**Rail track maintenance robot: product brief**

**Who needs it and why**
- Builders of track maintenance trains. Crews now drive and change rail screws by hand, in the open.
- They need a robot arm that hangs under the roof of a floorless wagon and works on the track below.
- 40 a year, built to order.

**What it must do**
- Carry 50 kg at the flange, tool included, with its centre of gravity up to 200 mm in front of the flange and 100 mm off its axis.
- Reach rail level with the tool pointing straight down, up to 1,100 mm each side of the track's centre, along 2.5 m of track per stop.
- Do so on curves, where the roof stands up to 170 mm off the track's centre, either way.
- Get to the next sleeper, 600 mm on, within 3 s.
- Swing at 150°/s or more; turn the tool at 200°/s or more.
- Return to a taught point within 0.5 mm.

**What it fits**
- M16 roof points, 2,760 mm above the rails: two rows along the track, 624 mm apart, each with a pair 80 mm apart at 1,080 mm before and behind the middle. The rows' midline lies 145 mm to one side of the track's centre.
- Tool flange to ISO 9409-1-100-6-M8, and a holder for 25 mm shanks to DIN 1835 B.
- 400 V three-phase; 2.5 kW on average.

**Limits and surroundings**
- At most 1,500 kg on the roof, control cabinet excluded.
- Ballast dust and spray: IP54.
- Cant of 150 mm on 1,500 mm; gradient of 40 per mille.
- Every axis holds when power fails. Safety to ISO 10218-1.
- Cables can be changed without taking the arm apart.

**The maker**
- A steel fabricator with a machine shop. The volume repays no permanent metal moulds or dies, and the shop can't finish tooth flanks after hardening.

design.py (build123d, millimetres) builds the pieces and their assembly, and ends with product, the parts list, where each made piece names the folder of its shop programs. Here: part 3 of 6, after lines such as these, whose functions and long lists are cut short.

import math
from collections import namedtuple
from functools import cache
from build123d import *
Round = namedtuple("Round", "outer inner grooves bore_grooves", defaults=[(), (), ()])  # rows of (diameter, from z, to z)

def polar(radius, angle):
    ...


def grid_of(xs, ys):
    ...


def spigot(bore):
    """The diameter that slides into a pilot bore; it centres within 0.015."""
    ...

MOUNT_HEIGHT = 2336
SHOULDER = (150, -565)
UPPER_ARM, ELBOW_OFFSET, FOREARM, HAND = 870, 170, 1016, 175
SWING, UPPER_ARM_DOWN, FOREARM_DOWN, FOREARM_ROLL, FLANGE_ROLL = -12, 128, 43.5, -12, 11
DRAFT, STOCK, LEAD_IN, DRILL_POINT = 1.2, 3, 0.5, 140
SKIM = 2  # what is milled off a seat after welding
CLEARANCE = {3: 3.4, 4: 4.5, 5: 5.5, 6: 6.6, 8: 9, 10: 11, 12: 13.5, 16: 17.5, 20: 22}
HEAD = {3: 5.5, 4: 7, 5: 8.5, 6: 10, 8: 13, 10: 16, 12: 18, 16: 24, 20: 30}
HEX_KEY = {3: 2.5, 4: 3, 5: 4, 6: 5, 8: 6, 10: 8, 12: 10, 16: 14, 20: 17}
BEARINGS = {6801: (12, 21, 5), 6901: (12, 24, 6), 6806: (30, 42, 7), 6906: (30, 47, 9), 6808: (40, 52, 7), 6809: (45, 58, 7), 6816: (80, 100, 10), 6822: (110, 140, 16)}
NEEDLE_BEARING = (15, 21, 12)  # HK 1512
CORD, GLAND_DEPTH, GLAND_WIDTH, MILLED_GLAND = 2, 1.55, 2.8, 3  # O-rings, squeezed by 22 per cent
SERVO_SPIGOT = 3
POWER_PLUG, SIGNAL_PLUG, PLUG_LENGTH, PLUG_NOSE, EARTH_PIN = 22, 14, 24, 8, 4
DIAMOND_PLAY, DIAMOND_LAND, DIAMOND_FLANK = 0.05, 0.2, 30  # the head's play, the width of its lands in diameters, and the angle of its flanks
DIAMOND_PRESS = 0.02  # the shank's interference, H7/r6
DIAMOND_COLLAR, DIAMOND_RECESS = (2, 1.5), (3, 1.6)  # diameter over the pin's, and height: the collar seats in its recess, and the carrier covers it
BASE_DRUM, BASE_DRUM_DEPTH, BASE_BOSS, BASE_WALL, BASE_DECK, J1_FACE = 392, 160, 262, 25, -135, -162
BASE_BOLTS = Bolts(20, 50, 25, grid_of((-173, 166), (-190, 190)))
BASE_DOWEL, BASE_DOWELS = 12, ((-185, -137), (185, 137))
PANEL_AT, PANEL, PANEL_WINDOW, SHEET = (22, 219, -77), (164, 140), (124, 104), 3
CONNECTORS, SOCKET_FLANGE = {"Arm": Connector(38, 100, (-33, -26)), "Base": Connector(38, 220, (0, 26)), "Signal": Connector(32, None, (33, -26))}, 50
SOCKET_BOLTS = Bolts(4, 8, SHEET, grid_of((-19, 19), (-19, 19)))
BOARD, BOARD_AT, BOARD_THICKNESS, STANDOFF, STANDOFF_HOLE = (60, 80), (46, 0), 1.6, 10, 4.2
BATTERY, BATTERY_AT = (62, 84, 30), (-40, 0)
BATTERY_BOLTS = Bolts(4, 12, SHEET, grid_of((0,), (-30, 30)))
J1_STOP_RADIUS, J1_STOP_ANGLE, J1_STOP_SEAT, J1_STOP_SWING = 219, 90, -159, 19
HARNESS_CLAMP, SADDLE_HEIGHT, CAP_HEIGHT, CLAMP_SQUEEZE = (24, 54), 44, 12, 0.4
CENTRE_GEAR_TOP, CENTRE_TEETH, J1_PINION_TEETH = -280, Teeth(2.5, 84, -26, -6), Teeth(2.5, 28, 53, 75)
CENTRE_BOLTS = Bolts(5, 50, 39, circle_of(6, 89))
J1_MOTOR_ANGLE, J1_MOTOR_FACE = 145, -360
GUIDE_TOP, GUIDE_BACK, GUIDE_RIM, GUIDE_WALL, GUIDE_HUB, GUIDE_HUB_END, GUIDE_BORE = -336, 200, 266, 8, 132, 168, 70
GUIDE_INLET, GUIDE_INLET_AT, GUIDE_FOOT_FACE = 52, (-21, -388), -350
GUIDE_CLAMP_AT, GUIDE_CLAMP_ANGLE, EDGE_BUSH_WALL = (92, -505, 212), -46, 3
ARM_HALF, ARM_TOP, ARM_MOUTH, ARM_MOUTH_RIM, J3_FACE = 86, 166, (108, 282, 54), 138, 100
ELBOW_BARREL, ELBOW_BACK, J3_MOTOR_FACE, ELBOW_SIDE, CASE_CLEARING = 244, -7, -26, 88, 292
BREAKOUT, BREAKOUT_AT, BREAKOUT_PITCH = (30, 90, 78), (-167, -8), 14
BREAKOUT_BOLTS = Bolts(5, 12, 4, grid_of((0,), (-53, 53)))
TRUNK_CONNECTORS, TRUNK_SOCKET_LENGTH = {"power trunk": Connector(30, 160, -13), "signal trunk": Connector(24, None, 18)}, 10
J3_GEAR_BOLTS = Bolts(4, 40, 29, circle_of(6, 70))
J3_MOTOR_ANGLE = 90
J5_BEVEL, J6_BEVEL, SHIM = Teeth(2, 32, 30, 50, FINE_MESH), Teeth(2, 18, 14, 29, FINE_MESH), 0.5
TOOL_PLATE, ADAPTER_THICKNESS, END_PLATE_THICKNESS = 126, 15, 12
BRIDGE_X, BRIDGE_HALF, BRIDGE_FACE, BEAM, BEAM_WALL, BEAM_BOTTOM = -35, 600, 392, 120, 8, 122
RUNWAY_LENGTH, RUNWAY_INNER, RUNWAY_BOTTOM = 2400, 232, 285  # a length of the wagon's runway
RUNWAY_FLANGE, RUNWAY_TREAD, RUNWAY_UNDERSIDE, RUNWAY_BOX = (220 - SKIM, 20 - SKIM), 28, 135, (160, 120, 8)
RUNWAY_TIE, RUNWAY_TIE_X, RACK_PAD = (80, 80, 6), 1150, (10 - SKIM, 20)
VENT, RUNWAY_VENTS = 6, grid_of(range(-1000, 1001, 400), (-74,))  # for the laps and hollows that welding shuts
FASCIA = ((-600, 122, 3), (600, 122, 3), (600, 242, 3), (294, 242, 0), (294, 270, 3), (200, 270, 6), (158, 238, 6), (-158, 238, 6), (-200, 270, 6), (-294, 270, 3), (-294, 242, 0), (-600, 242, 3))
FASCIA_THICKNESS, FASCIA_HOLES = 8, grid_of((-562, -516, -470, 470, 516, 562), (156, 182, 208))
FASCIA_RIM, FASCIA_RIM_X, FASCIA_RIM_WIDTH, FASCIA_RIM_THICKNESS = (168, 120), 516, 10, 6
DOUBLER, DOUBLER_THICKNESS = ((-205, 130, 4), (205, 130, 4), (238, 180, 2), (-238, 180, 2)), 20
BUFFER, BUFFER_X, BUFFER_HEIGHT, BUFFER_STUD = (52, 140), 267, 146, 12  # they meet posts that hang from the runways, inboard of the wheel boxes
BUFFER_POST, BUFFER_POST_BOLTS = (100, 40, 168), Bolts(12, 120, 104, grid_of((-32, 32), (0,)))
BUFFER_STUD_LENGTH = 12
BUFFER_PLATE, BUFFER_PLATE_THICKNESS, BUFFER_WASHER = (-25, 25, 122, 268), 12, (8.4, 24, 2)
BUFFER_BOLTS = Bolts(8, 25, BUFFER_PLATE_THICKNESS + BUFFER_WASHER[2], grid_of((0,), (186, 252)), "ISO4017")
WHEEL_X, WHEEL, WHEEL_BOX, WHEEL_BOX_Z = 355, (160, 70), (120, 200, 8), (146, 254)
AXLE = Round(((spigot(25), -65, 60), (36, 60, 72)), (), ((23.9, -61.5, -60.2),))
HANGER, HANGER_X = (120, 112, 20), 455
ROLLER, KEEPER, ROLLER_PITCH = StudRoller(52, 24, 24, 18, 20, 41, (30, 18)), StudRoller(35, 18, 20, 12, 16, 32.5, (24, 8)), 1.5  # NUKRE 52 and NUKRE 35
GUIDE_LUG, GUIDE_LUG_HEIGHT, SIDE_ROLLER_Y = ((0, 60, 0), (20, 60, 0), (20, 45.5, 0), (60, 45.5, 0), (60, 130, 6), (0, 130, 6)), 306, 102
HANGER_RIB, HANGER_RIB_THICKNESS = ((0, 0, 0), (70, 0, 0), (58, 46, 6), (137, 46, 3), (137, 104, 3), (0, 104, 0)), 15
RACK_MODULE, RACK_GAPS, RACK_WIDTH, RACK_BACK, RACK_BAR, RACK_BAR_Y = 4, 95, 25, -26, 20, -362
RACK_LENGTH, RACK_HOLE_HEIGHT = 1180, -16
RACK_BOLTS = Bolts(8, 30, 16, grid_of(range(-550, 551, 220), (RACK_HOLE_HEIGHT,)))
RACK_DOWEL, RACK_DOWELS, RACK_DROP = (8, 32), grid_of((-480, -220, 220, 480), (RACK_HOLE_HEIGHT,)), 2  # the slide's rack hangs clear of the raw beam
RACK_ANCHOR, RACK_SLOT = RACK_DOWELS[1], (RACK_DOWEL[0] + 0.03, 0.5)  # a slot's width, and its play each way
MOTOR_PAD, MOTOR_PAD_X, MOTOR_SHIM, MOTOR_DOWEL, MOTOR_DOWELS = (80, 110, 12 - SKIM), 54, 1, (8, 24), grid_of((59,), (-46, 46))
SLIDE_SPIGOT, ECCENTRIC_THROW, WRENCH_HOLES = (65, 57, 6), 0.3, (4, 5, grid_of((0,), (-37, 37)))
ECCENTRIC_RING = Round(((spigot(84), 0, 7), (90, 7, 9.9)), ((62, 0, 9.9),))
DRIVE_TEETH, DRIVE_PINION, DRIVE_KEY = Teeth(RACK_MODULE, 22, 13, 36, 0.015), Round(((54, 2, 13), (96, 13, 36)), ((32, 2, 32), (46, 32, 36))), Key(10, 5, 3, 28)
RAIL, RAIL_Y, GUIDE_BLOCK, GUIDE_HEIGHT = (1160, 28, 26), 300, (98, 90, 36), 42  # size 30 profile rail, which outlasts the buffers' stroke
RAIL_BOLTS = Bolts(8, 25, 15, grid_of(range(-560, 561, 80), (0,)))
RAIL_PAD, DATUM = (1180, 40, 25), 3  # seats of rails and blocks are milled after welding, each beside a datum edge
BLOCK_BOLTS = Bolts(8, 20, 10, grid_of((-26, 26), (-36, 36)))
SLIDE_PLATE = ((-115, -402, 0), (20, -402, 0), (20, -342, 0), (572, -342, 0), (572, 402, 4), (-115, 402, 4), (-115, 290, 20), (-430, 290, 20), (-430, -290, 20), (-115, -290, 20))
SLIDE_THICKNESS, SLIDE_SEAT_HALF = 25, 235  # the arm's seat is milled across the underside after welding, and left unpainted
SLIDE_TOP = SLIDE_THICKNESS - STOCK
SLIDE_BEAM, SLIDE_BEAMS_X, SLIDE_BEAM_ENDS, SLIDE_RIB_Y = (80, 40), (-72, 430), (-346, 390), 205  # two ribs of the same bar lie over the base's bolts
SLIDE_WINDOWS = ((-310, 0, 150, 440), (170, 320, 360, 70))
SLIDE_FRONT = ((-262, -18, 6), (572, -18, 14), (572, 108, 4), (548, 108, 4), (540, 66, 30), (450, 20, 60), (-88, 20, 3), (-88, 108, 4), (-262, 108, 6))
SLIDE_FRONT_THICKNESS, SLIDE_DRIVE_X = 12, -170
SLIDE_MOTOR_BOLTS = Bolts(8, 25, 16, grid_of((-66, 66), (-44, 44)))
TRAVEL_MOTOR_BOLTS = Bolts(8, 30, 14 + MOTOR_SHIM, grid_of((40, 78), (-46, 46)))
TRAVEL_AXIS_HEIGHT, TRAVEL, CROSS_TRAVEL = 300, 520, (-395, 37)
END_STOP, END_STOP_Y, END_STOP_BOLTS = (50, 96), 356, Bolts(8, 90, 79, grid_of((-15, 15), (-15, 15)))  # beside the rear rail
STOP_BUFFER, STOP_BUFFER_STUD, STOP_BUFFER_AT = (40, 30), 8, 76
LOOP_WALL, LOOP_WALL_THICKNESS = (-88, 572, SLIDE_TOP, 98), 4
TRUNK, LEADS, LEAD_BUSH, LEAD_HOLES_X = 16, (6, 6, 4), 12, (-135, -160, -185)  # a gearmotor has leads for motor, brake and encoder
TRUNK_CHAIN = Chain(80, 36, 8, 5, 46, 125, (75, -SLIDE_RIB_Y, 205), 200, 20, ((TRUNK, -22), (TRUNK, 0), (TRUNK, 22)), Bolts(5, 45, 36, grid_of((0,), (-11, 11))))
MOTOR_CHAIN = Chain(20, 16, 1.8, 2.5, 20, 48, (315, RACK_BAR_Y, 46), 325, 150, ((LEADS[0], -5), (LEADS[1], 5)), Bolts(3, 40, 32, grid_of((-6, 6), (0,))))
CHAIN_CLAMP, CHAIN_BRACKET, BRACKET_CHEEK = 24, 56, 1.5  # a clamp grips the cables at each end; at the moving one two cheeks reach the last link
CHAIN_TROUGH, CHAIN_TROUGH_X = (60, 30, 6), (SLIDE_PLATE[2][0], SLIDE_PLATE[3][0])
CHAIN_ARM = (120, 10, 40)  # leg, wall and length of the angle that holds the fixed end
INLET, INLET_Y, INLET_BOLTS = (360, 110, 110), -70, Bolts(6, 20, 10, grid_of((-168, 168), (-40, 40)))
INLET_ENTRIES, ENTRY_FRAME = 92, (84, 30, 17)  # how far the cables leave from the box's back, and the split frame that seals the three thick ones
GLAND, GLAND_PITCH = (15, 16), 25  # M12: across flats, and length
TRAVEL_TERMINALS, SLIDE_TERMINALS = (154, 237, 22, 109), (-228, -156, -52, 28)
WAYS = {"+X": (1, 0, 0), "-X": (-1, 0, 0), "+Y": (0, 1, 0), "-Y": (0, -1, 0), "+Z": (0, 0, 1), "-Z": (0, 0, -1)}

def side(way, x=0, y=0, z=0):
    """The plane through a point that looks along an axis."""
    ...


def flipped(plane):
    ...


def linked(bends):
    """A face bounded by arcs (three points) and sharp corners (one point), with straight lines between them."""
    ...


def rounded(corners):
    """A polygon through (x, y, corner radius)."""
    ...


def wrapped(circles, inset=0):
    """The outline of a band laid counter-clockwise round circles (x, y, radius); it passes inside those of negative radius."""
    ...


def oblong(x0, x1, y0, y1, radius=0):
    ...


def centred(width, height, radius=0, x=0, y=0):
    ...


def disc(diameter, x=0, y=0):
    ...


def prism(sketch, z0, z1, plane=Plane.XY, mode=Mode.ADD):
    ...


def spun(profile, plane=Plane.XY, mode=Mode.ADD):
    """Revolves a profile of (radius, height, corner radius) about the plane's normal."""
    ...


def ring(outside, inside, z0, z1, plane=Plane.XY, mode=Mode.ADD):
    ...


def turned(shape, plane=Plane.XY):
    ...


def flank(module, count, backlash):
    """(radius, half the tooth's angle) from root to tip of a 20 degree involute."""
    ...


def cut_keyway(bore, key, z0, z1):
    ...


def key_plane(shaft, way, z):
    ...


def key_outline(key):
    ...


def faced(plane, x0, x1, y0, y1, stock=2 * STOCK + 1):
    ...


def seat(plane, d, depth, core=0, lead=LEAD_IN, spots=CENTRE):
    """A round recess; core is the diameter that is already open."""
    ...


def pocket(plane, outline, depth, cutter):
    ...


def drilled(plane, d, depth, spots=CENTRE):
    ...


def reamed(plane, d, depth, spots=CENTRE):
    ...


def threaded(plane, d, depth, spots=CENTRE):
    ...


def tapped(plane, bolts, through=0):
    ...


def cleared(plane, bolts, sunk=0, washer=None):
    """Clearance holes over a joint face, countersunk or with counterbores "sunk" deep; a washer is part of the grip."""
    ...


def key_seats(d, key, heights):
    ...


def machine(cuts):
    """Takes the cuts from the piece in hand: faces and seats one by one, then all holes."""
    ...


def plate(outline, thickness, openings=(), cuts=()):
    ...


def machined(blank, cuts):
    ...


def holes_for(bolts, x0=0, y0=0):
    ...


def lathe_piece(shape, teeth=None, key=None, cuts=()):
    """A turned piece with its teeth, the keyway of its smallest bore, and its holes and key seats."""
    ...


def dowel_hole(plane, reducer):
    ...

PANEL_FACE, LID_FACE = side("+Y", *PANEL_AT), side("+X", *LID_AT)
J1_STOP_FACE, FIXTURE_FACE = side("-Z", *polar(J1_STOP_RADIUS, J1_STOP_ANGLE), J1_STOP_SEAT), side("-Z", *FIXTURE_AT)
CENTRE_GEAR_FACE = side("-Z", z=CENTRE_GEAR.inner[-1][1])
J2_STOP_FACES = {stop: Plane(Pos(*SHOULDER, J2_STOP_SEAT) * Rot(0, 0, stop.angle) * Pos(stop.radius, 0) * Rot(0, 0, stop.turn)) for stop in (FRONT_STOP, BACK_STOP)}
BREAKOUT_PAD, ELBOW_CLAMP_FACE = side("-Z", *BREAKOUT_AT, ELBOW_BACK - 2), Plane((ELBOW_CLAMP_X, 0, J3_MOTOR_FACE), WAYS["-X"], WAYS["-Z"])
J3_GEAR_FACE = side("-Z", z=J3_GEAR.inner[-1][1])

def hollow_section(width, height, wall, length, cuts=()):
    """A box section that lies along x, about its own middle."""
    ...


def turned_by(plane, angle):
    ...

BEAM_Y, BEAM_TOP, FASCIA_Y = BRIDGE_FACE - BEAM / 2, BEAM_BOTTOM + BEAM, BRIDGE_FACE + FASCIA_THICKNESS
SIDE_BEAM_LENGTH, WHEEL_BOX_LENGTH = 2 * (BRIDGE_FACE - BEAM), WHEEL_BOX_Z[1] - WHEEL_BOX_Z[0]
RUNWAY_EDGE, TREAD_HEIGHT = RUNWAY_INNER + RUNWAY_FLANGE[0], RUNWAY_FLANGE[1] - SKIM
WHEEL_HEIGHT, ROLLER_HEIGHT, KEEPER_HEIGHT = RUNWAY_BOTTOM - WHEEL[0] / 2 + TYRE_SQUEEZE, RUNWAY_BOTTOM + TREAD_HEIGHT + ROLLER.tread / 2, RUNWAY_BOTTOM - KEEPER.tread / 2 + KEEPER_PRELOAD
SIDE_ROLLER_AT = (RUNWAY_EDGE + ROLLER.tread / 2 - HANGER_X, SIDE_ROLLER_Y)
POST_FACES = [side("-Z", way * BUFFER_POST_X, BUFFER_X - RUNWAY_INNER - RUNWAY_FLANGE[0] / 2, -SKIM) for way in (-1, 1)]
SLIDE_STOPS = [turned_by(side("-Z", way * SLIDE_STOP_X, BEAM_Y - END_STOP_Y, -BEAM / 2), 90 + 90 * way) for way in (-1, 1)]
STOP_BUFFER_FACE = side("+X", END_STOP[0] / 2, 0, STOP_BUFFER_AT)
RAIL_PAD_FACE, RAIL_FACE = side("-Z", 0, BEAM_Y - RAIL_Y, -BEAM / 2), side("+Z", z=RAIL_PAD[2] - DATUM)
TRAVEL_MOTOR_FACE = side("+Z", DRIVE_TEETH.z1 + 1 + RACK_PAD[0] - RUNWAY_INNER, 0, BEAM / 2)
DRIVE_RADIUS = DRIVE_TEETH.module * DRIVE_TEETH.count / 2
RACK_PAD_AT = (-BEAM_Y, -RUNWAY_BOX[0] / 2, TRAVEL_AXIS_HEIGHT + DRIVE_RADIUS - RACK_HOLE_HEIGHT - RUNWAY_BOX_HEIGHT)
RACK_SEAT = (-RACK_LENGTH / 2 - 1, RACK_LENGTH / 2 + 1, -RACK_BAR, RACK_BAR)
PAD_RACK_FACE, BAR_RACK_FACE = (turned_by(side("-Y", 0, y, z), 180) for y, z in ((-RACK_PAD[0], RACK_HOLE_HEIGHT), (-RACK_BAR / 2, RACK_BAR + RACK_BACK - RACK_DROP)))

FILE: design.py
INLET_FACE, INLET_MIDDLE = turned_by(side("+Y", -INLET_Y, BEAM / 2), 180), BEAM / 2 - WHEEL_X + INLET[2] / 2
LEAD_ENTRIES = [side("+Y", INLET_MIDDLE, BEAM / 2, k * GLAND_PITCH) for k in (1, 0, -1)]
BLOCK_SEAT = BEAM_BOTTOM - RAIL_FACE.origin.Z - GUIDE_HEIGHT - SLIDE_TOP
BLOCK_FACES = [turned_by(side("+Z", way * RAIL_Y, 0, BLOCK_SEAT), 90) for way in (-1, 1)]
SLIDE_RIB_X, SLIDE_RIB_LENGTH = sum(SLIDE_BEAMS_X) / 2, SLIDE_BEAMS_X[1] - SLIDE_BEAMS_X[0] - SLIDE_BEAM[0]
TROUGH_Y = SLIDE_PLATE[0][1] + CHAIN_TROUGH[0] / 2


def fixed_end(chain):
    return chain.bend[0] - chain.upper - CHAIN_CLAMP / 2


def moving_end(chain):
    return chain.bend[0] - chain.lower - CHAIN_BRACKET - CHAIN_CLAMP / 2


TRUNK_CLAMP_FACE = side("+Z", moving_end(TRUNK_CHAIN) - SLIDE_RIB_X, 0, SLIDE_BEAM[1] / 2)
LEAD_CLAMP_FACE = side("+Z", moving_end(MOTOR_CHAIN), RACK_BAR_Y - TROUGH_Y, CHAIN_TROUGH[2])
CHAIN_ARM_FACE, LEAD_CHAIN_FACE = side("-Z", 0, SIDE_BEAM_LENGTH / 2 - SLIDE_RIB_Y), side("-Z", fixed_end(MOTOR_CHAIN))

RUNWAY_FLANGE_CUTS = [
    *drilled(side("+Z", z=RUNWAY_FLANGE[1]), VENT, RUNWAY_FLANGE[1] + SKIM + 1, RUNWAY_VENTS),
    *(cut for face in POST_FACES for cut in tapped(face, BUFFER_POST_BOLTS, RUNWAY_FLANGE[1] + SKIM)),
    *faced(side("-Z"), -RUNWAY_LENGTH / 2 - 1, RUNWAY_LENGTH / 2 + 1, -RUNWAY_FLANGE[0] / 2 - 6, RUNWAY_UNDERSIDE - RUNWAY_FLANGE[0] / 2, SKIM),
    *faced(side("+Z", 0, RUNWAY_FLANGE[0] / 2 - RUNWAY_TREAD, TREAD_HEIGHT), -RUNWAY_LENGTH / 2 - 1, RUNWAY_LENGTH / 2 + 1, 0, 40, SKIM),
    *faced(side("+Y", 0, RUNWAY_FLANGE[0] / 2, TREAD_HEIGHT / 2), -RUNWAY_LENGTH / 2 - 1, RUNWAY_LENGTH / 2 + 1, -20, 20, SKIM),
]
RACK_PAD_CUTS = faced(side("-Y", y=-RACK_PAD[0]), *RACK_SEAT, SKIM) + reamed(PAD_RACK_FACE, RACK_DOWEL[0], RACK_PAD[0] + 0.5, RACK_DOWELS) + tapped(PAD_RACK_FACE, RACK_BOLTS)
RUNWAY_BEAM_CUTS = tapped(Plane(Pos(*RACK_PAD_AT) * PAD_RACK_FACE.location).offset(-RACK_PAD[0]), RACK_BOLTS)
RUNWAY_BEAM_CUTS += drilled(side("+Z", z=RUNWAY_BOX[1] / 2), CLEARANCE[16], 10, grid_of((-1080, 1080), (-40, 40)))  # roof bolts
RUNWAY_TIE_CUTS = drilled(side("-Z", z=-RUNWAY_TIE[1] / 2), VENT, RUNWAY_TIE[2] + 1)
CROSS_BEAM_CUTS = [
    *(cut for face in SLIDE_STOPS for cut in tapped(face, END_STOP_BOLTS)),
    *threaded(TRAVEL_MOTOR_FACE, TRAVEL_MOTOR_BOLTS.d, BEAM_WALL + 6, TRAVEL_MOTOR_BOLTS.spots),
    *drilled(side("-Y", 0, -BEAM / 2, -BEAM_BOTTOM - BEAM / 2), CLEARANCE[BUFFER_BOLTS.d], BEAM_WALL + 1, grid_of((-BUFFER_X, BUFFER_X), BUFFER_BOLTS.spots[0][1:])),
    *(cut for face in LEAD_ENTRIES for cut in drilled(face, LEAD_BUSH, BEAM_WALL + 1)),
    *drilled(side("-Z", 0, BEAM_Y + RACK_BAR_Y, -BEAM / 2), LEAD_BUSH, BEAM_WALL + 1, grid_of(LEAD_HOLES_X, (0,))),
]
SIDE_BEAM_CUTS = tapped(INLET_FACE, INLET_BOLTS)
MOTOR_PAD_FACE = side("+Z", z=MOTOR_PAD[2])
MOTOR_PAD_CUTS = [
    *faced(MOTOR_PAD_FACE, 0, 2 * MOTOR_PAD_X, -BEAM / 2, BEAM / 2, SKIM),
    *reamed(MOTOR_PAD_FACE, MOTOR_DOWEL[0], MOTOR_PAD[2] + 0.5, MOTOR_DOWELS),
    *tapped(MOTOR_PAD_FACE, TRAVEL_MOTOR_BOLTS),
]
RAIL_PAD_CUTS = faced(RAIL_FACE, -RAIL_PAD[0] / 2 - 1, RAIL_PAD[0] / 2 + 1, -RAIL[1] / 2, RAIL_PAD[1] - RAIL[1] / 2, DATUM) + tapped(RAIL_FACE, RAIL_BOLTS)
CHAIN_ARM_CUTS = tapped(CHAIN_ARM_FACE, TRUNK_CHAIN.bolts, CHAIN_ARM[1])
CHAIN_TROUGH_CUTS = tapped(LEAD_CLAMP_FACE, MOTOR_CHAIN.bolts)
BUFFER_POST_CUTS = cleared(side("+Z"), BUFFER_POST_BOLTS, BUFFER_POST[2] - BUFFER_POST_BOLTS.grip)
END_STOP_CUTS = cleared(side("+Z"), END_STOP_BOLTS, END_STOP[1] - END_STOP_BOLTS.grip) + threaded(STOP_BUFFER_FACE, STOP_BUFFER_STUD, BUFFER_STUD_LENGTH + 3)
WHEEL_BOX_CUTS = reamed(side("+Y", WHEEL_HEIGHT - sum(WHEEL_BOX_Z) / 2, WHEEL_BOX[0] / 2), round(AXLE.outer[0][0]), WHEEL_BOX[0] + 2)
# The front blocks lie against their datum edges; the rear ones find their own place on the rail before they are tightened.
SLIDE_BEAM_CUTS = [cut for face, (inner, outer) in zip(BLOCK_FACES, ((0, 6), (2, 2))) for cut in (
    *faced(face, -SLIDE_BEAM[0] / 2 - 1, SLIDE_BEAM[0] / 2 + 1, -GUIDE_BLOCK[1] / 2 - inner, GUIDE_BLOCK[1] / 2 + outer, SLIDE_BEAM[1] - BLOCK_SEAT), *tapped(face, BLOCK_BOLTS))]
SLIDE_RIB_CUTS = tapped(TRUNK_CLAMP_FACE, TRUNK_CHAIN.bolts) + drilled(side("+Z", -BRIDGE_X - SLIDE_RIB_X, SLIDE_RIB_Y, SLIDE_BEAM[1] / 2), CLEARANCE[BASE_BOLTS.d], SLIDE_BEAM[1] + 1, BASE_BOLTS.spots[2:3])
FASCIA_CUTS = [cut for way in (-1, 1) for cut in tapped(side("+Z", way * BUFFER_X, 0, FASCIA_THICKNESS), BUFFER_BOLTS)]
BUFFER_FACE = side("+Z", 0, BUFFER_HEIGHT, BUFFER_PLATE_THICKNESS)
BUFFER_PLATE_CUTS = threaded(BUFFER_FACE, BUFFER_STUD, BUFFER_PLATE_THICKNESS + 4)
HANGER_CUTS = [cut for roller, z in ((ROLLER, ROLLER_HEIGHT), (KEEPER, KEEPER_HEIGHT)) for cut in reamed(side("+Z", 0, z - BEAM_TOP, HANGER[2]), roller.collar, HANGER[2] + 2)]
GUIDE_LUG_CUTS = reamed(side("+Z", *SIDE_ROLLER_AT, HANGER[2]), ROLLER.collar, HANGER[2] + 2)
RACK_BAR_CUTS = [
    *faced(side("-Y", 0, -RACK_BAR / 2, RACK_BAR / 2), *RACK_SEAT, SKIM),
    *reamed(BAR_RACK_FACE, RACK_DOWEL[0], RACK_DOWEL[1] - RACK_WIDTH + 0.5, RACK_DOWELS),
    *tapped(BAR_RACK_FACE, RACK_BOLTS._replace(length=RACK_BOLTS.grip + RACK_BAR)),
    *drilled(side("-Z"), LEAD_BUSH, RACK_BAR + 1, grid_of(LEAD_HOLES_X, (0,))),
    *tapped(LEAD_CHAIN_FACE, MOTOR_CHAIN.bolts),
]
RACK_SLOTS = [side("+Z", *spot, RACK_WIDTH) for spot in RACK_DOWELS if spot != RACK_ANCHOR]
RACK_CUTS = [
    *cleared(side("+Z"), RACK_BOLTS, RACK_WIDTH - RACK_BOLTS.grip),
    *reamed(side("+Z", z=RACK_WIDTH), RACK_DOWEL[0], RACK_WIDTH + 0.5, RACK_DOWELS),
    *(cut for face in RACK_SLOTS for cut in pocket(face, wrapped([(way * RACK_SLOT[1], 0, RACK_SLOT[0] / 2) for way in (-1, 1)]), RACK_WIDTH + 0.5, 6)),
]
SLIDE_SEAT = side("-Z", -BRIDGE_X, 0, STOCK)
SLIDE_PLATE_CUTS = [
    *faced(side("-Z", z=STOCK), min(SLIDE_PLATE)[0] - 1, max(SLIDE_PLATE)[0] + 1, -SLIDE_SEAT_HALF, SLIDE_SEAT_HALF, STOCK),
    *tapped(SLIDE_SEAT, BASE_BOLTS),
    *reamed(SLIDE_SEAT, BASE_DOWEL, BASE_DOWEL + 0.5, [(x, -y) for x, y in BASE_DOWELS]),
]
SLIDE_DRIVE = (SLIDE_DRIVE_X, BEAM_BOTTOM - RACK_DROP + RACK_BACK - DRIVE_RADIUS)
RING_FACE = side("+Z", SLIDE_DRIVE[0] - ECCENTRIC_THROW, SLIDE_DRIVE[1], SLIDE_FRONT_THICKNESS - SKIM)
SLIDE_FRONT_CUTS = [
    *faced(RING_FACE, -94, 84, -70, 60, SKIM),
    *seat(RING_FACE, ECCENTRIC_RING.outer[1][0] + 1, RING_FACE.origin.Z - ECCENTRIC_RING.outer[1][1], 76, 0),
    *seat(RING_FACE.offset(ECCENTRIC_RING.outer[1][1] - RING_FACE.origin.Z), round(ECCENTRIC_RING.outer[0][0]), ECCENTRIC_RING.outer[1][1] + 0.5, 76),
    *tapped(side("+Z", *SLIDE_DRIVE, RING_FACE.origin.Z), SLIDE_MOTOR_BOLTS, RING_FACE.origin.Z),
]
ECCENTRIC_RING_CUTS = seat(side("-Z", ECCENTRIC_THROW), SLIDE_SPIGOT[0], ECCENTRIC_RING.inner[0][2] + 0.5, ECCENTRIC_RING.inner[0][0]) + drilled(side("-Z"), *WRENCH_HOLES)


def make_runway_flange():
    with BuildPart() as flange:
        prism(centred(RUNWAY_LENGTH, RUNWAY_FLANGE[0]), -SKIM, RUNWAY_FLANGE[1])
        machine(RUNWAY_FLANGE_CUTS)
    return flange.part


def make_runway_tie():
    return hollow_section(*RUNWAY_TIE, 2 * RUNWAY_INNER, RUNWAY_TIE_CUTS)


def flat_bar(outline, height, cuts):
    """A bar about its middle height."""
    with BuildPart() as bar:
        prism(outline, -height / 2, height / 2)
        machine(cuts)
    return bar.part


def make_rack_pad():
    return flat_bar(oblong(-RACK_LENGTH / 2, RACK_LENGTH / 2, -RACK_PAD[0], 0), RACK_PAD[1], RACK_PAD_CUTS)


def make_buffer_post():
    return plate(centred(*BUFFER_POST[:2]), BUFFER_POST[2], cuts=BUFFER_POST_CUTS)


def make_runway_beam():
    return hollow_section(*RUNWAY_BOX, RUNWAY_LENGTH, RUNWAY_BEAM_CUTS)


def make_cross_beam():
    return hollow_section(BEAM, BEAM, BEAM_WALL, 2 * BRIDGE_HALF, CROSS_BEAM_CUTS)


def make_side_beam():
    return hollow_section(BEAM, BEAM, BEAM_WALL, SIDE_BEAM_LENGTH, SIDE_BEAM_CUTS)


def make_rail_pad():
    return plate(centred(*RAIL_PAD[:2]), RAIL_PAD[2], cuts=RAIL_PAD_CUTS)


def make_chain_arm():
    leg, wall, length = CHAIN_ARM
    with BuildPart() as arm:
        prism(rounded([(0, 0, 0), (leg, 0, 0), (leg, wall, 0), (wall, wall, 0), (wall, leg, 0), (0, leg, 0)]), -length / 2, length / 2, side("+X"))
        machine(CHAIN_ARM_CUTS)
    return arm.part


def make_chain_trough():
    width, height, wall = CHAIN_TROUGH
    with BuildPart() as trough:
        prism(oblong(-width / 2, width / 2, 0, height), *CHAIN_TROUGH_X, side("+X"))
        prism(oblong(wall - width / 2, width / 2 - wall, wall, height), *CHAIN_TROUGH_X, side("+X"), Mode.SUBTRACT)
        machine(CHAIN_TROUGH_CUTS)
    return trough.part


def make_wheel_box():
    return hollow_section(*WHEEL_BOX, WHEEL_BOX_LENGTH, WHEEL_BOX_CUTS)


def make_slide_beam():
    return plate(oblong(*SLIDE_BEAM_ENDS, -SLIDE_BEAM[0] / 2, SLIDE_BEAM[0] / 2), SLIDE_BEAM[1], cuts=SLIDE_BEAM_CUTS)


def make_slide_rib():
    return flat_bar(centred(SLIDE_RIB_LENGTH, SLIDE_BEAM[0]), SLIDE_BEAM[1], SLIDE_RIB_CUTS)


def make_fascia():
    return plate(rounded(FASCIA), FASCIA_THICKNESS, [disc(14, *at) for at in FASCIA_HOLES], FASCIA_CUTS)


def make_fascia_rim():
    return plate(centred(*FASCIA_RIM, 3), FASCIA_RIM_THICKNESS, [centred(*(size - 2 * FASCIA_RIM_WIDTH for size in FASCIA_RIM), 3)])


def make_buffer_plate():
    return plate(oblong(*BUFFER_PLATE, 4), BUFFER_PLATE_THICKNESS, holes_for(BUFFER_BOLTS), BUFFER_PLATE_CUTS)


def make_end_stop():
    return plate(centred(END_STOP[0], END_STOP[0]), END_STOP[1], cuts=END_STOP_CUTS)


def make_loop_wall():
    return plate(oblong(*LOOP_WALL, 2), LOOP_WALL_THICKNESS)


def make_doubler():
    return plate(rounded(DOUBLER), DOUBLER_THICKNESS)


def make_hanger():
    return plate(oblong(-HANGER[0] / 2, HANGER[0] / 2, 0, HANGER[1], 3), HANGER[2], cuts=HANGER_CUTS)


def make_hanger_rib():
    return plate(rounded(HANGER_RIB), HANGER_RIB_THICKNESS)


def make_guide_lug():
    return plate(rounded(GUIDE_LUG), HANGER[2], cuts=GUIDE_LUG_CUTS)


def make_rack_bar():
    return plate(centred(RACK_LENGTH, RACK_BAR), RACK_BAR, cuts=RACK_BAR_CUTS)


def make_rack():
    """The pitch line is the x axis; the teeth point to +y."""
    module, slope = RACK_MODULE, math.tan(math.radians(20))
    half = (math.pi / 2 + DRIVE_TEETH.backlash) * module / 2
    gap = rounded([(way * (half + y * slope), y, 0) for way, y in ((-1, 2 * module), (-1, -1.25 * module), (1, -1.25 * module), (1, 2 * module))])
    with BuildPart() as rack:
        prism(oblong(-RACK_LENGTH / 2, RACK_LENGTH / 2, RACK_BACK, module), 0, RACK_WIDTH)
        machine(RACK_CUTS)
        extrude([Pos((k - RACK_GAPS // 2) * math.pi * module, 0) * gap for k in range(RACK_GAPS)], RACK_WIDTH, dir=(0, 0, 1), mode=Mode.SUBTRACT)
    return rack.part


def make_drive_pinion():
    return lathe_piece(DRIVE_PINION, DRIVE_TEETH, DRIVE_KEY)


def make_wheel_axle():
    return lathe_piece(AXLE)


def slide_blank():
    return plate(rounded(SLIDE_PLATE), SLIDE_THICKNESS, [centred(w, h, 25, x, y) for x, y, w, h in SLIDE_WINDOWS])


def make_slide_plate():
    return machined(slide_blank(), SLIDE_PLATE_CUTS)


def slide_front_blank():
    return plate(rounded(SLIDE_FRONT), SLIDE_FRONT_THICKNESS, [disc(78, *SLIDE_DRIVE)])


def make_slide_front():
    return machined(slide_front_blank(), SLIDE_FRONT_CUTS)


def make_eccentric_ring():
    return lathe_piece(ECCENTRIC_RING, cuts=ECCENTRIC_RING_CUTS)


def make_motor_pad():
    return plate(centred(*MOTOR_PAD[:2], x=MOTOR_PAD_X), MOTOR_PAD[2], cuts=MOTOR_PAD_CUTS)


def make_motor_shim():
    return plate(centred(*MOTOR_PAD[:2], 3, MOTOR_PAD_X), MOTOR_SHIM, holes_for(TRAVEL_MOTOR_BOLTS) + [disc(CLEARANCE[MOTOR_DOWEL[0]], *at) for at in MOTOR_DOWELS])


# ======== Standard parts

def hexagon(across):
    return rounded([(*polar(across / math.sqrt(3), 60 * k), 0) for k in range(6)])


@cache
def make_screw(d, length, head):
    with BuildPart() as screw:
        shank = [(0, -length, 0), (d / 2 - 0.5, -length, 0), (d / 2, 0.5 - length, 0)]
        if head == "ISO4017":
            spun(shank + [(d / 2, 0, 0), (0, 0, 0)])
            prism(hexagon(HEAD[d]), 0, 0.66 * d)
        else:
            top = d if head == "ISO4762" else 0
            crown = [(d / 2, 0, 0), (HEAD[d] / 2, 0, 0), (HEAD[d] / 2, d, 0)] if top else [(d / 2, -0.62 * d, 0), (1.12 * d, 0, 0)]
            spun(shank + crown + [(0, top, 0)])
            prism(hexagon(HEX_KEY[d] * (1 if top else 0.8)), top - 0.55 * d, top, mode=Mode.SUBTRACT)
    return screw.part


def make_ring(inside, outside, width):
    with BuildPart() as piece:
        ring(outside, inside, 0, width)
    return piece.part


def make_bearing_ring(number, outer):
    bore, outside, width = BEARINGS[number]
    split = (bore + 0.32 * (outside - bore)) / 2 + 0.05 * outer
    back, ball = (outside if outer else bore) / 2, 0.2 * width
    with BuildPart() as piece:
        spun([(back, 0, 0), (split, 0, 0), (split, width / 2 - ball, 0), (split + ball, width / 2, 0), (split, width / 2 + ball, 0), (split, width, 0), (back, width, 0)])
    return piece.part


def make_lip_seal(shaft, outside, width):
    lip, rim = shaft / 2 - 0.15, outside / 2
    with BuildPart() as seal:
        spun([(lip + 1, 0, 0), (rim, 0, 0), (rim, width, 0), (rim - 1.6, width, 0), (rim - 1.6, 2, 0), (lip + 2.6, 2, 0), (lip + 2.6, width - 1, 0), (lip, width - 1, 0), (lip, width - 2, 0)])
    return seal.part


def make_sealing_cap(diameter, width):
    with BuildPart() as cap:
        turned(Round(((diameter, 0, width),)))
        ring(diameter - 4, 0, 2, width, mode=Mode.SUBTRACT)
    return cap.part


def o_ring_bore(pilot):
    return pilot + 2


def make_o_ring(bore):
    with BuildPart() as seal:
        Torus((bore + CORD) / 2, CORD / 2)
    return seal.part


def make_laid_o_ring(outline):
    """An O-ring as it lies in the groove along an outline."""
    path = Pos(0, 0, -GLAND_DEPTH / 2) * outline.outer_wire()
    with BuildPart() as seal:
        sweep(Plane(path @ 0, z_dir=path % 0) * disc(CORD), path)
    return seal.part


def cut_gland(pilot, plane):
    """The O-ring groove round a unit's pilot."""
    middle = o_ring_bore(pilot) + CORD
    ring(middle + GLAND_WIDTH, middle - GLAND_WIDTH, -GLAND_DEPTH, 0, plane, Mode.SUBTRACT)


def make_circlip(groove, back, thickness, lug=0):
    """The back and the lugs stand out from the groove's floor: inward, in a bore, if negative. A snap ring has no lugs."""
    with BuildPart() as clip:
        ring(groove + 2 * back, groove, 0, thickness)
        for way in (-1, 1) if lug else ():
            eye = polar((groove + lug) / 2, way * math.degrees((abs(lug) + 1) / (groove + lug)))
            prism(disc(abs(lug) - 0.1, *eye), 0, thickness)
            prism(disc(0.4 * abs(lug), *eye), 0, thickness, mode=Mode.SUBTRACT)
        prism(oblong(0, groove, -1, 1), 0, thickness, mode=Mode.SUBTRACT)
    return clip.part


def make_needle_bearing():
    bore, outside, width = NEEDLE_BEARING
    return lathe_piece(Round(((outside, 0, width),), ((bore + 0.03, 0, width),)))


def make_dowel(d, length=0):
    return lathe_piece(Round(((d, 0, length or 2 * d),)))


def make_diamond_pin(d):
    """A relieved head, which bears on its two lands toward +y and -y, and above it a collar and a round shank."""
    head, half = d - DIAMOND_PLAY, DIAMOND_LAND * d / 2
    reach = math.sqrt((head / 2) ** 2 - half ** 2)
    relief = ((half, -reach), (half + reach * math.tan(math.radians(DIAMOND_FLANK)), 0), (half, reach), (d, reach), (d, -reach))
    shoulder = d + DIAMOND_RECESS[1]
    neck = shoulder - DIAMOND_COLLAR[1]
    with BuildPart() as pin:
        turned(Round(((head, 0, neck), (d + DIAMOND_PRESS, neck, 2 * d))))
        prism(disc(d + DIAMOND_COLLAR[0]), neck, shoulder)
        for way in (-1, 1):
            prism(rounded([(way * x, y, 0) for x, y in relief]), 0, neck, mode=Mode.SUBTRACT)
    return pin.part


def add_key(shaft, key, z):
    for way in key.sides:
        prism(key_outline(key), -key.sunk, key.proud, key_plane(shaft, way, z))


def make_key(key):
    with BuildPart() as piece:
        prism(key_outline(key), -key.sunk, key.proud, side("+X"))
    return piece.part


def make_grease_nipple():
    with BuildPart() as nipple:
        spun([(0, -5.5, 0), (3, -5.5, 0), (3, 3, 0), (2.2, 6, 0), (3.3, 8, 0), (2, 10.5, 0), (0, 10.5, 0)])
        prism(hexagon(7), 0, 3)
    return nipple.part


def make_screw_plug():
    with BuildPart() as plug:
        turned(Round(((6, -6, 0), (14, 0, 2))))
        prism(hexagon(HEAD[6]), 2, 6)
    return plug.part


def make_set_screw(d, length):
    with BuildPart() as screw:
        turned(Round(((d, -length, 0),)))
        prism(hexagon(d / 2), -0.55 * d, 0, mode=Mode.SUBTRACT)
    return screw.part


def make_mitre_gear(teeth, bore, key, face, hub, collar):
    """A straight bevel gear of 45 degrees with its apex at the origin; a tooth and the keyway stand on +x."""
    pitch, lean = teeth.module * teeth.count / 2, math.sqrt(0.5)
    cone, front, end = pitch / lean, teeth.z0 + SHIM, teeth.z1 - SHIM
    rows, small = flank(teeth.module, teeth.count / lean, teeth.backlash * teeth.module), 1 - face / cone
    root, back = rows[0][0] * lean, pitch - (rows[0][0] - cone) * lean
    rows[:2] = [(rows[0][0] - 0.8, rows[1][1])]

    def section(share):
        rising, falling = ([Vector(u * lean, v, pitch - (u - cone) * lean) * share for u, v in (polar(r, way * a) for r, a in rows)] for way in (-1, 1))
        return linked([rising[:1], rising[1:], falling[:0:-1], falling[:1]]).outer_wire()

    tooth = Solid.make_loft([section(small + 0.01), section(0.995)], ruled=True)
    with BuildPart() as gear:
        spun([(bore / 2, front, 0), (root * small + back * small - front, front, 0), (root * small, back * small, 0), (root, back, 0), (root - 3, back + 3, 0), (hub / 2, back + 3, 0),
              (hub / 2, end - 4, 0), (collar / 2, end - 4, 0), (collar / 2, end, 0), (bore / 2, end, 0)])
        cut_keyway(bore, key, teeth.z0, teeth.z1)
        add([Rot(0, 0, k * 360 / teeth.count) * tooth for k in range(teeth.count)])
    return gear.part


# ======== Servo motors: the flange is on z = 0 and the shaft points to +z

def motor_lengths(servo):
    """Where the stator, the brake and the encoder end."""
    stator = -servo.flange - servo.stack
    return stator, stator - servo.brake, stator - servo.brake - servo.cap


def motor_socket(servo, plug):
    stator, brake, cap = motor_lengths(servo)
    return side("+Y", 0, servo.side / 2 + 10, stator + 22) if plug == POWER_PLUG else side("+Y", 0, 0.36 * servo.side + 10, (brake + cap) / 2)


def key_angles(coding):
    return (0, coding) if coding else (0,)

def add_socket(plane, plug, coding=None):
    ring(plug, 0, -16, 0, plane)
    ring(plug - 5, EARTH_PIN if coding else 0, -PLUG_NOSE - 0.5, 0, plane, Mode.SUBTRACT)
    for angle in key_angles(coding):
        prism(Rot(0, 0, angle) * oblong(plug / 4, plug / 2 - 1.3, -1.1, 1.1), -PLUG_NOSE - 0.5, 0, plane, Mode.SUBTRACT)


def make_plug(plug, coding=None):
    with BuildPart() as piece:
        spun([(0, -PLUG_NOSE, 0), (plug / 2 - 2.5, -PLUG_NOSE, 0), (plug / 2 - 2.5, 0, 0), (plug / 2 + 1, 0, 0), (plug / 2 + 1, 12, 0), (plug / 2 - 2, PLUG_LENGTH, 0), (0, PLUG_LENGTH, 0)])
        for angle in key_angles(coding):
            prism(Rot(0, 0, angle) * oblong(plug / 4, plug / 2 - 1.5, -1, 1), -PLUG_NOSE, 0)
        if coding:
            ring(EARTH_PIN, 0, -PLUG_NOSE, 1, mode=Mode.SUBTRACT)
    return piece.part


def motor_section(servo):
    """A square with its corners scooped out for the flange screws."""
    half, notch = servo.side / 2, servo.bolts.spots[0][0] - HEAD[servo.bolts.d] / 2 - 2
    quarter = [(half, notch, 2), (notch, notch, 6), (notch, half, 2)]
    return rounded([(x * c - y * s, x * s + y * c, r) for c, s in ((1, 0), (0, 1), (-1, 0), (0, -1)) for x, y, r in quarter])


def make_stator(servo):
    end = motor_lengths(servo)[0]
    with BuildPart() as stator:
        prism(centred(servo.side, servo.side, servo.side / 8), -servo.flange, 0)
        prism(motor_section(servo), end, -servo.flange)
        turned(Round(((spigot(servo.pilot), -1, SERVO_SPIGOT),)))
        cut_gland(servo.pilot, Plane.XY)
        ring(servo.shaft + 6.1, 0, end, SERVO_SPIGOT, mode=Mode.SUBTRACT)
        ring(servo.side / 2 + 1.5, 0, end + 10, -servo.flange - 10, mode=Mode.SUBTRACT)
        add_socket(motor_socket(servo, POWER_PLUG), POWER_PLUG)
        machine(drilled(side("+Z"), CLEARANCE[servo.bolts.d], servo.flange + 1, servo.bolts.spots))
    return stator.part


def rotor_cuts(servo):
    return tapped(side("+Z", z=servo.tip), servo.end_screw) if servo.end_screw else []


def make_rotor(servo):
    stator, brake, _ = motor_lengths(servo)
    front, rear = -servo.flange - 10.1, stator + 10.1
    with BuildPart() as rotor:
        turned(Round(((10, brake - 12, stator - 14), (servo.shaft + 6, stator - 14, rear), (servo.side / 2, rear, front), (servo.shaft + 6, front, servo.shoulder), (servo.shaft - 0.02, servo.shoulder, servo.tip))))
        add_key(servo.shaft, servo.key, (servo.shoulder + servo.tip) / 2)
        machine(rotor_cuts(servo))
    return rotor.part


def make_brake(servo):
    stator, end, _ = motor_lengths(servo)
    with BuildPart() as brake:
        prism(motor_section(servo), end, stator)
        ring(servo.shaft + 7, 0, end, stator, mode=Mode.SUBTRACT)
    return brake.part


def make_encoder(servo):
    _, brake, end = motor_lengths(servo)
    with BuildPart() as encoder:
        spun([(0, end, 0), (0.36 * servo.side, end, 4), (0.36 * servo.side, brake, 0), (6, brake, 0), (6, brake - 13, 0), (0, brake - 13, 0)])
        add_socket(motor_socket(servo, SIGNAL_PLUG), SIGNAL_PLUG)
    return encoder.part


# ======== Cycloidal reducers, each with its own main bearings: case, carrier and input

def carrier_cuts(reducer):
    bolts = reducer.carrier_bolts
    return dowel_hole(side("+Z"), reducer) + (cleared(side("-Z"), bolts, reducer.length - bolts.grip) if reducer.rear_bolted else tapped(side("+Z"), bolts))


def case_cuts(reducer):
    bolts = reducer.case_bolts
    return tapped(side("-Z", z=-reducer.seat), bolts) if reducer.rear_bolted else cleared(side("+Z", z=-reducer.seat), bolts, reducer.seat - reducer.gap - bolts.grip)


def race(radius, middle, play=0):
    return [(radius + play, middle - 3, 0), (radius + 2 + play, middle, 0), (radius + play, middle + 3, 0)]


def make_carrier(reducer):
    outer, inner = spigot(reducer.carrier) / 2, reducer.bore / 2 + 0.05
    with BuildPart() as carrier:
        spun([(inner, -reducer.length, 0), (outer, -reducer.length, 0), *race(outer, -reducer.gap - 12), (outer, -LEAD_IN, 0), (outer - LEAD_IN, 0, 0), (inner, 0, 0), *race(inner, 8 - reducer.length)[::-1]])
        machine(carrier_cuts(reducer))
    return carrier.part


def make_case(reducer):
    inner, end, pilot = spigot(reducer.carrier) / 2 + 0.05, -reducer.seat - reducer.spigot, spigot(reducer.pilot) / 2
    floor, nose, mouth = -reducer.length - 1, reducer.bore / 2 + 0.05, min(pilot - 8, inner)
    rear = [(inner, end, 0)] if end > floor else [(inner, floor, 0), (nose, floor, 0), (nose, floor - 4, 0), (mouth, floor - 4, 0), (mouth, end, 0)]
    with BuildPart() as case:
        spun([*rear, (pilot - LEAD_IN, end, 0), (pilot, end + LEAD_IN, 0), (pilot, -reducer.seat, 0), (reducer.case / 2, -reducer.seat, 0), (reducer.case / 2, -reducer.gap, 1),
              (inner, -reducer.gap, 0), *race(inner, -reducer.gap - 12)[::-1]])
        cut_gland(reducer.pilot, side("-Z", z=-reducer.seat))
        machine(case_cuts(reducer))
    return case.part


def add_input(reducer, bore, rear):
    """An input shaft that runs in the carrier; rear lists its corners (radius, z) behind it."""
    radius = reducer.bore / 2
    spun([(bore / 2, -4, 0), (radius, -4, 0), *race(radius, 8 - reducer.length)[::-1], *((r, z, 0) for r, z in rear), (bore / 2, rear[-1][1], 0)])


HOLLOW_INPUT_CUTS = {1: tapped(side("-Z", z=CENTRE_GEAR_TOP + CENTRE_GEAR_FACE.origin.Z - J1_FACE), CENTRE_BOLTS), 3: tapped(side("-Z", z=J3_GEAR_FACE.origin.Z - J3_FACE), J3_GEAR_BOLTS)}


def make_hollow_input(reducer, gear, cuts):
    """The sleeve to whose end a gear is screwed."""
    end, radius = cuts[0].plane.origin.Z, spigot(reducer.bore) / 2
    with BuildPart() as sleeve:
        add_input(reducer, gear.inner[0][0], [(reducer.bore / 2, end + 7), (radius, end + 6), (radius, end)])
        machine(cuts)
    return sleeve.part


def make_keyed_input(reducer, shaft, key, end):
    with BuildPart() as gear:
        add_input(reducer, shaft, [(reducer.bore / 2, end)])
        cut_keyway(shaft, key, end, 0)
    return gear.part


def make_input_shaft(reducer, face, bevel, shaft, key, groove, clip):
    """The solid input of a wrist reducer, whose carrier's face lies "face" from the apex of its bevel gear."""
    shoulder, front = bevel.z1 - face, bevel.z0 - face
    with BuildPart() as piece:
        add_input(reducer, 0, [(reducer.bore / 2, shoulder), (shaft / 2, shoulder), (shaft / 2, front), (groove / 2, front), (groove / 2, front - clip), (shaft / 2, front - clip), (shaft / 2, front - clip - 2)])
        machine(key_seats(shaft, key, [(shoulder + front) / 2]))
    return piece.part


# ======== Electric fittings

SOCKET_CUTS = tapped(side("-Z"), SOCKET_BOLTS)
SOCKET_MOUTH, SOCKET_TAIL = side("+Z", z=22), 14
BATTERY_CUTS = tapped(side("-Z"), BATTERY_BOLTS)
TRUNK_MOUTHS = {name: side("+X", BREAKOUT[0] / 2 + TRUNK_SOCKET_LENGTH, BREAKOUT_AT[1] - connector.at, BREAKOUT_PAD.origin.Z - J3_MOTOR_FACE + SADDLE_HEIGHT) for name, connector in TRUNK_CONNECTORS.items()}


def make_flange_socket(connector):
    with BuildPart() as socket:
        prism(centred(SOCKET_FLANGE, SOCKET_FLANGE, 5), 0, 6)
        ring(connector.shell, 0, -SOCKET_TAIL, 0)
        add_socket(SOCKET_MOUTH, connector.shell, connector.coding)
        machine(SOCKET_CUTS)
    return socket.part


def make_coded_plug(connector):
    return make_plug(connector.shell, connector.coding)


def make_battery():
    return plate(centred(*BATTERY[:2], 5), BATTERY[2], cuts=BATTERY_CUTS)


def make_harness_breakout():
    width, length, height = BREAKOUT
    with BuildPart() as breakout:
        add(plate(centred(width, length + 32, 5), BREAKOUT_BOLTS.grip, holes_for(BREAKOUT_BOLTS)))
        prism(centred(width, length, 5), 0, height)
        for name, connector in TRUNK_CONNECTORS.items():
            add_socket(TRUNK_MOUTHS[name], connector.shell, connector.coding)
    return breakout.part


def make_edge_bush():
    hole, bore = GUIDE_INLET / 2 + 0.2, GUIDE_INLET / 2 - EDGE_BUSH_WALL
    with BuildPart() as bush:
        spun([(bore, -GUIDE_WALL - 3, 2), (hole, -GUIDE_WALL - 3, 1), (hole, 0, 0), (hole + 4, 0, 0), (hole + 4, 3, 2), (bore, 3, 2)])
    return bush.part


def add_gland(plane):
    across, length = GLAND
    prism(hexagon(across), -1, 0.7 * length, plane)
    spun([(0, 0, 0), (across / 2 - 1, 0, 0), (across / 2 - 1, length, 3), (0, length, 0)], plane)


TRUNK_ENTRY = side("+Y", -SLIDE_RIB_Y - INLET_Y, INLET[1] / 2, INLET_ENTRIES)
TRAVEL_OUTLETS = [side("+Y", -k * GLAND_PITCH, INLET[1] / 2, INLET_ENTRIES) for k in range(3)]
SLIDE_OUTLETS = [side("-X", -INLET[0] / 2, entry.origin.Z, INLET[2] / 2) for entry in LEAD_ENTRIES]


def make_supply_inlet():
    with BuildPart() as box:
        prism(centred(*INLET[:2], 3), 0, INLET[2])
        prism(centred(*ENTRY_FRAME[:2], 3), -1, ENTRY_FRAME[2], TRUNK_ENTRY)
        for outlet in TRAVEL_OUTLETS + SLIDE_OUTLETS:
            add_gland(outlet)
        machine(cleared(side("+Z"), INLET_BOLTS, INLET[2] - INLET_BOLTS.grip))
    return box.part


def chain_pivots(chain):
    """(x, z) of the links' pins, from the fixed end round the bend, whose centre is the origin."""
    bend = math.pi * chain.radius
    length = chain.upper + bend + chain.lower
    count, pivots = round(length / chain.pitch), []
    for k in range(count + 1):
        along = k * length / count - chain.upper
        bent = min(max(along, 0), bend)
        x, z = polar(chain.radius, 90 - math.degrees(bent / chain.radius))
        pivots.append((x - abs(along - bent), z))
    return pivots


def chain_link(chain, length, inner):
    """Two cheeks and two cross bars; inner and outer links alternate."""
    radius, inside = chain.height / 2 - 0.5 - 0.3 * inner, chain.width / 2 - chain.cheek
    with BuildPart() as link:
        for way in ("+Y", "-Y"):
            prism(wrapped([(0, 0, radius), (length, 0, radius)]), inside + 0.1 * inner, chain.width / 2 - chain.cheek / 3 * inner, side(way))
            for x in () if inner else (0, length):
                prism(disc(0.7 * radius, x), chain.width / 2 - chain.cheek / 4, chain.width / 2, side(way), Mode.SUBTRACT)
        for way in ("+Z", "-Z"):
            prism(centred(0.22 * length, 2 * inside + chain.cheek, x=length / 2), radius - chain.bar, radius, side(way))
    return link.part


def add_chain_clamp(chains, width, plane):
    """The block that grips the cables of chains which lie one on the other."""
    height = chains[0].height
    prism(centred(CHAIN_CLAMP, width), 0, len(chains) * height, plane)
    for k, chain in enumerate(chains):
        for d, y in chain.cables:
            prism(disc(d, y, (k + 0.5) * height), -CHAIN_CLAMP / 2, CHAIN_CLAMP / 2, side("+X", *plane.origin), Mode.SUBTRACT)
    for hole in holes_for(chains[0].bolts):
        prism(hole, 0, len(chains) * height, plane, Mode.SUBTRACT)


def make_chain(chain):
    pivots = chain_pivots(chain)
    with BuildPart() as links:
        add_chain_clamp([chain], chain.width, side("+Z", -chain.upper - CHAIN_CLAMP / 2, 0, chain.radius - chain.height / 2))
        add([Pos(x0, 0, z0) * Rot(0, math.degrees(math.atan2(z0 - z1, x1 - x0)), 0) * chain_link(chain, math.hypot(x1 - x0, z1 - z0), k % 2 == 0)
             for k, ((x0, z0), (x1, z1)) in enumerate(zip(pivots, pivots[1:]))])
    return links.part


def make_chain_bracket(*chains):
    inside, height = chains[0].width / 2 + 0.25, chains[0].height
    with BuildPart() as bracket:
        add_chain_clamp(chains, 2 * (inside + BRACKET_CHEEK), Plane.XY)
        for y in (inside, -inside - BRACKET_CHEEK):
            prism(oblong(0, CHAIN_CLAMP / 2 + CHAIN_BRACKET + height / 3, y, y + BRACKET_CHEEK), 0, len(chains) * height)
    return bracket.part


# ======== Bought parts of the gantry

def add_finned_motor(plane, radius, length):
    """A brake motor along the plane's normal: end shield, finned frame and fan cowl."""
    spun([(0, -2, 0), (radius - 8, -2, 0), (radius - 8, 12, 0), (radius, 12, 2), (radius, 22, 2), (radius - 9, 22, 0), (radius - 9, 0.66 * length, 0), (radius, 0.66 * length, 0), (radius, length, 16), (0, length, 0)], plane)
    fins = [(*polar(r, 15 * k + a), 0) for k in range(24) for r, a in ((radius - 8, -3), (radius - 1, -1.5), (radius - 1, 1.5), (radius - 8, 3))]
    prism(rounded(fins), 26, 0.66 * length - 2, plane)


def cut_output_bearing(plane):
    spun([(0, -60.5, 0), (20.05, -60.5, 0), *race(20.05, -30), (20.05, 0, 0), (0, 0, 0)], plane, Mode.SUBTRACT)


def make_output_shaft():
    bore, start, end = DRIVE_PINION.inner[0]
    with BuildPart() as shaft:
        spun([(0, -60, 0), (20, -60, 0), *race(20, -30), (20, start, 0), (bore / 2, start, 0), (bore / 2, end + 3.5, 0), (0, end + 3.5, 0)])
        ring(bore + 2, 30.3, end, end + 1.6, mode=Mode.SUBTRACT)
        add_key(bore, DRIVE_KEY, (start + end) / 2)
    return shaft.part


def terminal_glands(terminals, y):
    _, x, z0, z1 = terminals
    return [side("+X", x, -y, (z0 + z1) / 2 + k * GLAND_PITCH) for k in (-1, 0, 1)]


def add_terminal_box(terminals, back, front, glands):
    """The box, its lid with a screw in each corner, and the glands of motor, brake and encoder."""
    x0, x1, z0, z1 = terminals
    prism(oblong(x0 + 1, x1 - 1, z0 + 1, z1 - 1, 5), back, front - 8, side("-Y"))
    prism(oblong(*terminals, 6), front - 8, front, side("-Y"))
    for spot in grid_of((x0 + 8, x1 - 8), (z0 + 8, z1 - 8)):
        prism(Pos(*spot) * hexagon(7), front, front + 2, side("-Y"))
    for plane in glands:
        add_gland(plane)


TRAVEL_OUTPUT = Plane((0, 0, TRAVEL_AXIS_HEIGHT - BEAM_TOP - MOTOR_PAD[2] - MOTOR_SHIM), WAYS["+Z"], WAYS["-X"])
TRAVEL_GLANDS, SLIDE_GLANDS = terminal_glands(TRAVEL_TERMINALS, 72), terminal_glands(SLIDE_TERMINALS, 120)


def make_travel_gearmotor():
    with BuildPart() as motor:
        add(plate(oblong(6, 94, -57, 57, 6), TRAVEL_MOTOR_BOLTS.grip - MOTOR_SHIM, holes_for(TRAVEL_MOTOR_BOLTS) + [disc(MOTOR_DOWEL[0], *at) for at in MOTOR_DOWELS]))
        prism(rounded([(-35, 2, 0), (35, 2, 0), (35, 107, 22), (-35, 107, 22)]), 0, 92, side("+X"))
        for rib in (oblong(0, 76, 36, 46), oblong(34, 40, 2, 36), oblong(76, 92, 2, 85)):
            prism(rib, -38, 38, side("-Y"))
        ring(26, 12, 30, 46, side("-Y", 14, 0, 86))
        add_finned_motor(side("+X", 92, 0, 49), 56, 250)
        prism(oblong(128, 233, 2, 16, 3), 20, 48, side("-Y"))
        add_terminal_box(TRAVEL_TERMINALS, 40, 92, TRAVEL_GLANDS)
        cut_output_bearing(TRAVEL_OUTPUT)
    return motor.part


def make_slide_gearmotor():
    with BuildPart() as motor:
        prism(oblong(-90, 78, -68, 56, 10), 0, SLIDE_MOTOR_BOLTS.grip, side("-Y"))
        prism(rounded([(-92, -32, 4), (-54, -32, 6), (-54, -66, 8), (54, -66, 8), (54, -32, 6), (66, -32, 4), (66, 32, 4), (54, 32, 6), (54, 54, 8), (-54, 54, 8), (-54, 32, 6), (-92, 32, 4)]), 10, 104, side("-Y"))
        for d, x, z in ((68, 18, 0), (28, 8, -50), (12, -34, 34)):
            spun([(0, 100, 0), (d / 2, 100, 0), (d / 2, 109, 2), (0, 109, 0)], side("-Y", x, 0, z))
        for z in range(-26, 15, 10):
            prism(centred(48, 4, 1, -44, z), 100, 107, side("-Y"))
        for x in (-34, 38):
            prism(wrapped([(x, -52, 11), (x, -48, 11)]), 96, 104, side("-Y"), Mode.SUBTRACT)
            prism(Pos(x, -52) * hexagon(10), 96, 100, side("-Y"))
        add_finned_motor(side("-X", -92, -62, -4), 48, 215)
        add_terminal_box(SLIDE_TERMINALS, 95, 138, SLIDE_GLANDS)
        ring(spigot(SLIDE_SPIGOT[0]), SLIDE_SPIGOT[1], -1, SLIDE_SPIGOT[2], side("+Y"))
        machine(drilled(side("+Y"), CLEARANCE[SLIDE_MOTOR_BOLTS.d], SLIDE_MOTOR_BOLTS.grip + 1, SLIDE_MOTOR_BOLTS.spots))
        cut_output_bearing(side("+Y"))
    return motor.part


def make_roller_stud(roller):
    shank, collar, race_way, end = roller.thread / 2, roller.collar / 2, 0.35 * roller.tread, roller.width + 1
    with BuildPart() as stud:
        spun([(0, -roller.length, 0), (shank, -roller.length, 0.8), (shank, -roller.collar_length, 0), (collar, -roller.collar_length, 0.5), (collar, 0, 0),
              (race_way, 0, 0), *race(race_way, end / 2), (race_way, end, 0), (0, end, 0)])
        prism(hexagon(shank), end - 8, end, mode=Mode.SUBTRACT)
    return stud.part


def make_roller_nut(roller):
    return plate(hexagon(roller.nut[0]), roller.nut[1], [disc(roller.thread)])


def make_roller(roller):
    bore, end = 0.35 * roller.tread + 0.05, roller.width + 1
    with BuildPart() as tyre:
        spun([(bore, 1, 0), (roller.tread / 2, 1, 1), (roller.tread / 2, end, 1), (bore, end, 0), *race(bore, end / 2)[::-1]])
    return tyre.part


def make_counter_wheel():
    hub, tread = WHEEL_BOX[0] / 2 - WHEEL_BOX[2] - 0.5, WHEEL[1] / 2
    return lathe_piece(Round(((44, -hub, -tread), (WHEEL[0], -tread, tread), (44, tread, hub)), ((25.04, -hub, hub),)))


def make_buffer(diameter, length, thread):
    with BuildPart() as buffer:
        spun([(0, -BUFFER_STUD_LENGTH, 0), (thread / 2, -BUFFER_STUD_LENGTH, 0), (thread / 2, 0, 0), (diameter / 2, 0, 0), (diameter / 2, length, 6), (thread, length, 0), (thread, length - thread, 0), (0, length - thread, 0)])
        prism(hexagon(HEAD[thread]), length - thread, length - thread / 3)
    return buffer.part


def rail_section(play=0):
    half, top = RAIL[1] / 2 + play, RAIL[2] + play
    flank_rows = [(half, 0), (half, 9), (half - 4, 13), (half - 4, 15), (half, 19), (half, top)]
    return rounded([(way * y, z, 0) for way in (1, -1) for y, z in flank_rows[::way]])


def make_rail():
    with BuildPart() as rail:
        prism(rail_section(), -RAIL[0] / 2, RAIL[0] / 2, side("+X"))
        machine(cleared(side("+Z"), RAIL_BOLTS, RAIL[2] - RAIL_BOLTS.grip))
    return rail.part


def make_guide_block():
    length, width, height = GUIDE_BLOCK
    with BuildPart() as block:
        prism(centred(length, 56, 2), GUIDE_HEIGHT - height, GUIDE_HEIGHT - 1)
        prism(centred(72, width, 2), GUIDE_HEIGHT - BLOCK_BOLTS.grip, GUIDE_HEIGHT)
        prism(rail_section(0.04), -length, length, side("+X"), Mode.SUBTRACT)
        machine(cleared(side("-Z", z=GUIDE_HEIGHT), BLOCK_BOLTS))
    return block.part


# ======== Where everything stands

BASE = Pos(0, 0, MOUNT_HEIGHT)
GANTRY = BASE * Pos(BRIDGE_X, 0)
TURRET = BASE * Rot(0, 0, SWING) * Rot(90, 0, 0)
TURRET_MIDWAY = BASE * Rot(0, 0, J1_STOP_ANGLE - 180) * Rot(90, 0, 0)
UPPER = TURRET * Pos(*SHOULDER) * Rot(0, 0, -UPPER_ARM_DOWN)
ELBOW = UPPER * Pos(UPPER_ARM, 0) * Rot(0, 0, UPPER_ARM_DOWN - FOREARM_DOWN)
FORE = ELBOW * Pos(0, -ELBOW_OFFSET) * Rot(FOREARM_ROLL, 0, 0)
WRIST = FORE * Pos(FOREARM, 0)


def on(frame, plane=Plane.XY, z=0, turn=0):
    return frame * plane.location * Pos(0, 0, z) * Rot(0, 0, turn)


def up(frame, *heights):
    return [frame * Pos(0, 0, z) for z in heights]


def keys_on(frame, shaft, key, heights):
    return [frame * Rot(0, 0, 180 * k) * Pos(shaft / 2, 0, z) for z in heights for k in range(len(key.sides))]


def meshed(tooth, toward, count, other_count):
    """The angle of a spur gear that lies in direction "toward" from one with a tooth at angle "tooth"."""
    return toward + 180 + (180 + (toward - tooth) * count) / other_count


def under(frame, plane=Plane.XY):
    """The place of an O-ring that lies on a face."""
    return on(frame, plane, GLAND_DEPTH / 2)


J1_AXIS, GEARBOX, SHAFTS = on(TURRET, side("+Y")), on(ELBOW, side("+X", 0, -ELBOW_OFFSET)), on(FORE, side("+X"))
TOOL = on(WRIST, side("+X"), turn=FLANGE_ROLL)
END_PLATE_AT = on(TOOL, z=HAND + ADAPTER_THICKNESS)
CENTRE_GEAR_AT, J3_GEAR_AT = on(J1_AXIS, z=CENTRE_GEAR_TOP, turn=J1_MOTOR_ANGLE), on(ELBOW, turn=J3_MOTOR_ANGLE)
PANEL_PLACE, LID_PLACE = on(BASE, PANEL_FACE), on(BASE, flipped(LID_FACE.offset(SHEET)))
BOARD_PLACE, BATTERY_PLACE = LID_PLACE * Pos(*BOARD_AT, STANDOFF), LID_PLACE * Pos(*BATTERY_AT, SHEET)
SOCKET_PLACES = [PANEL_PLACE * Pos(*connector.at, SHEET) for connector in CONNECTORS.values()]
J1_STOP, J2_STOPS = on(BASE, J1_STOP_FACE), {stop: on(TURRET, face) for stop, face in J2_STOP_FACES.items()}
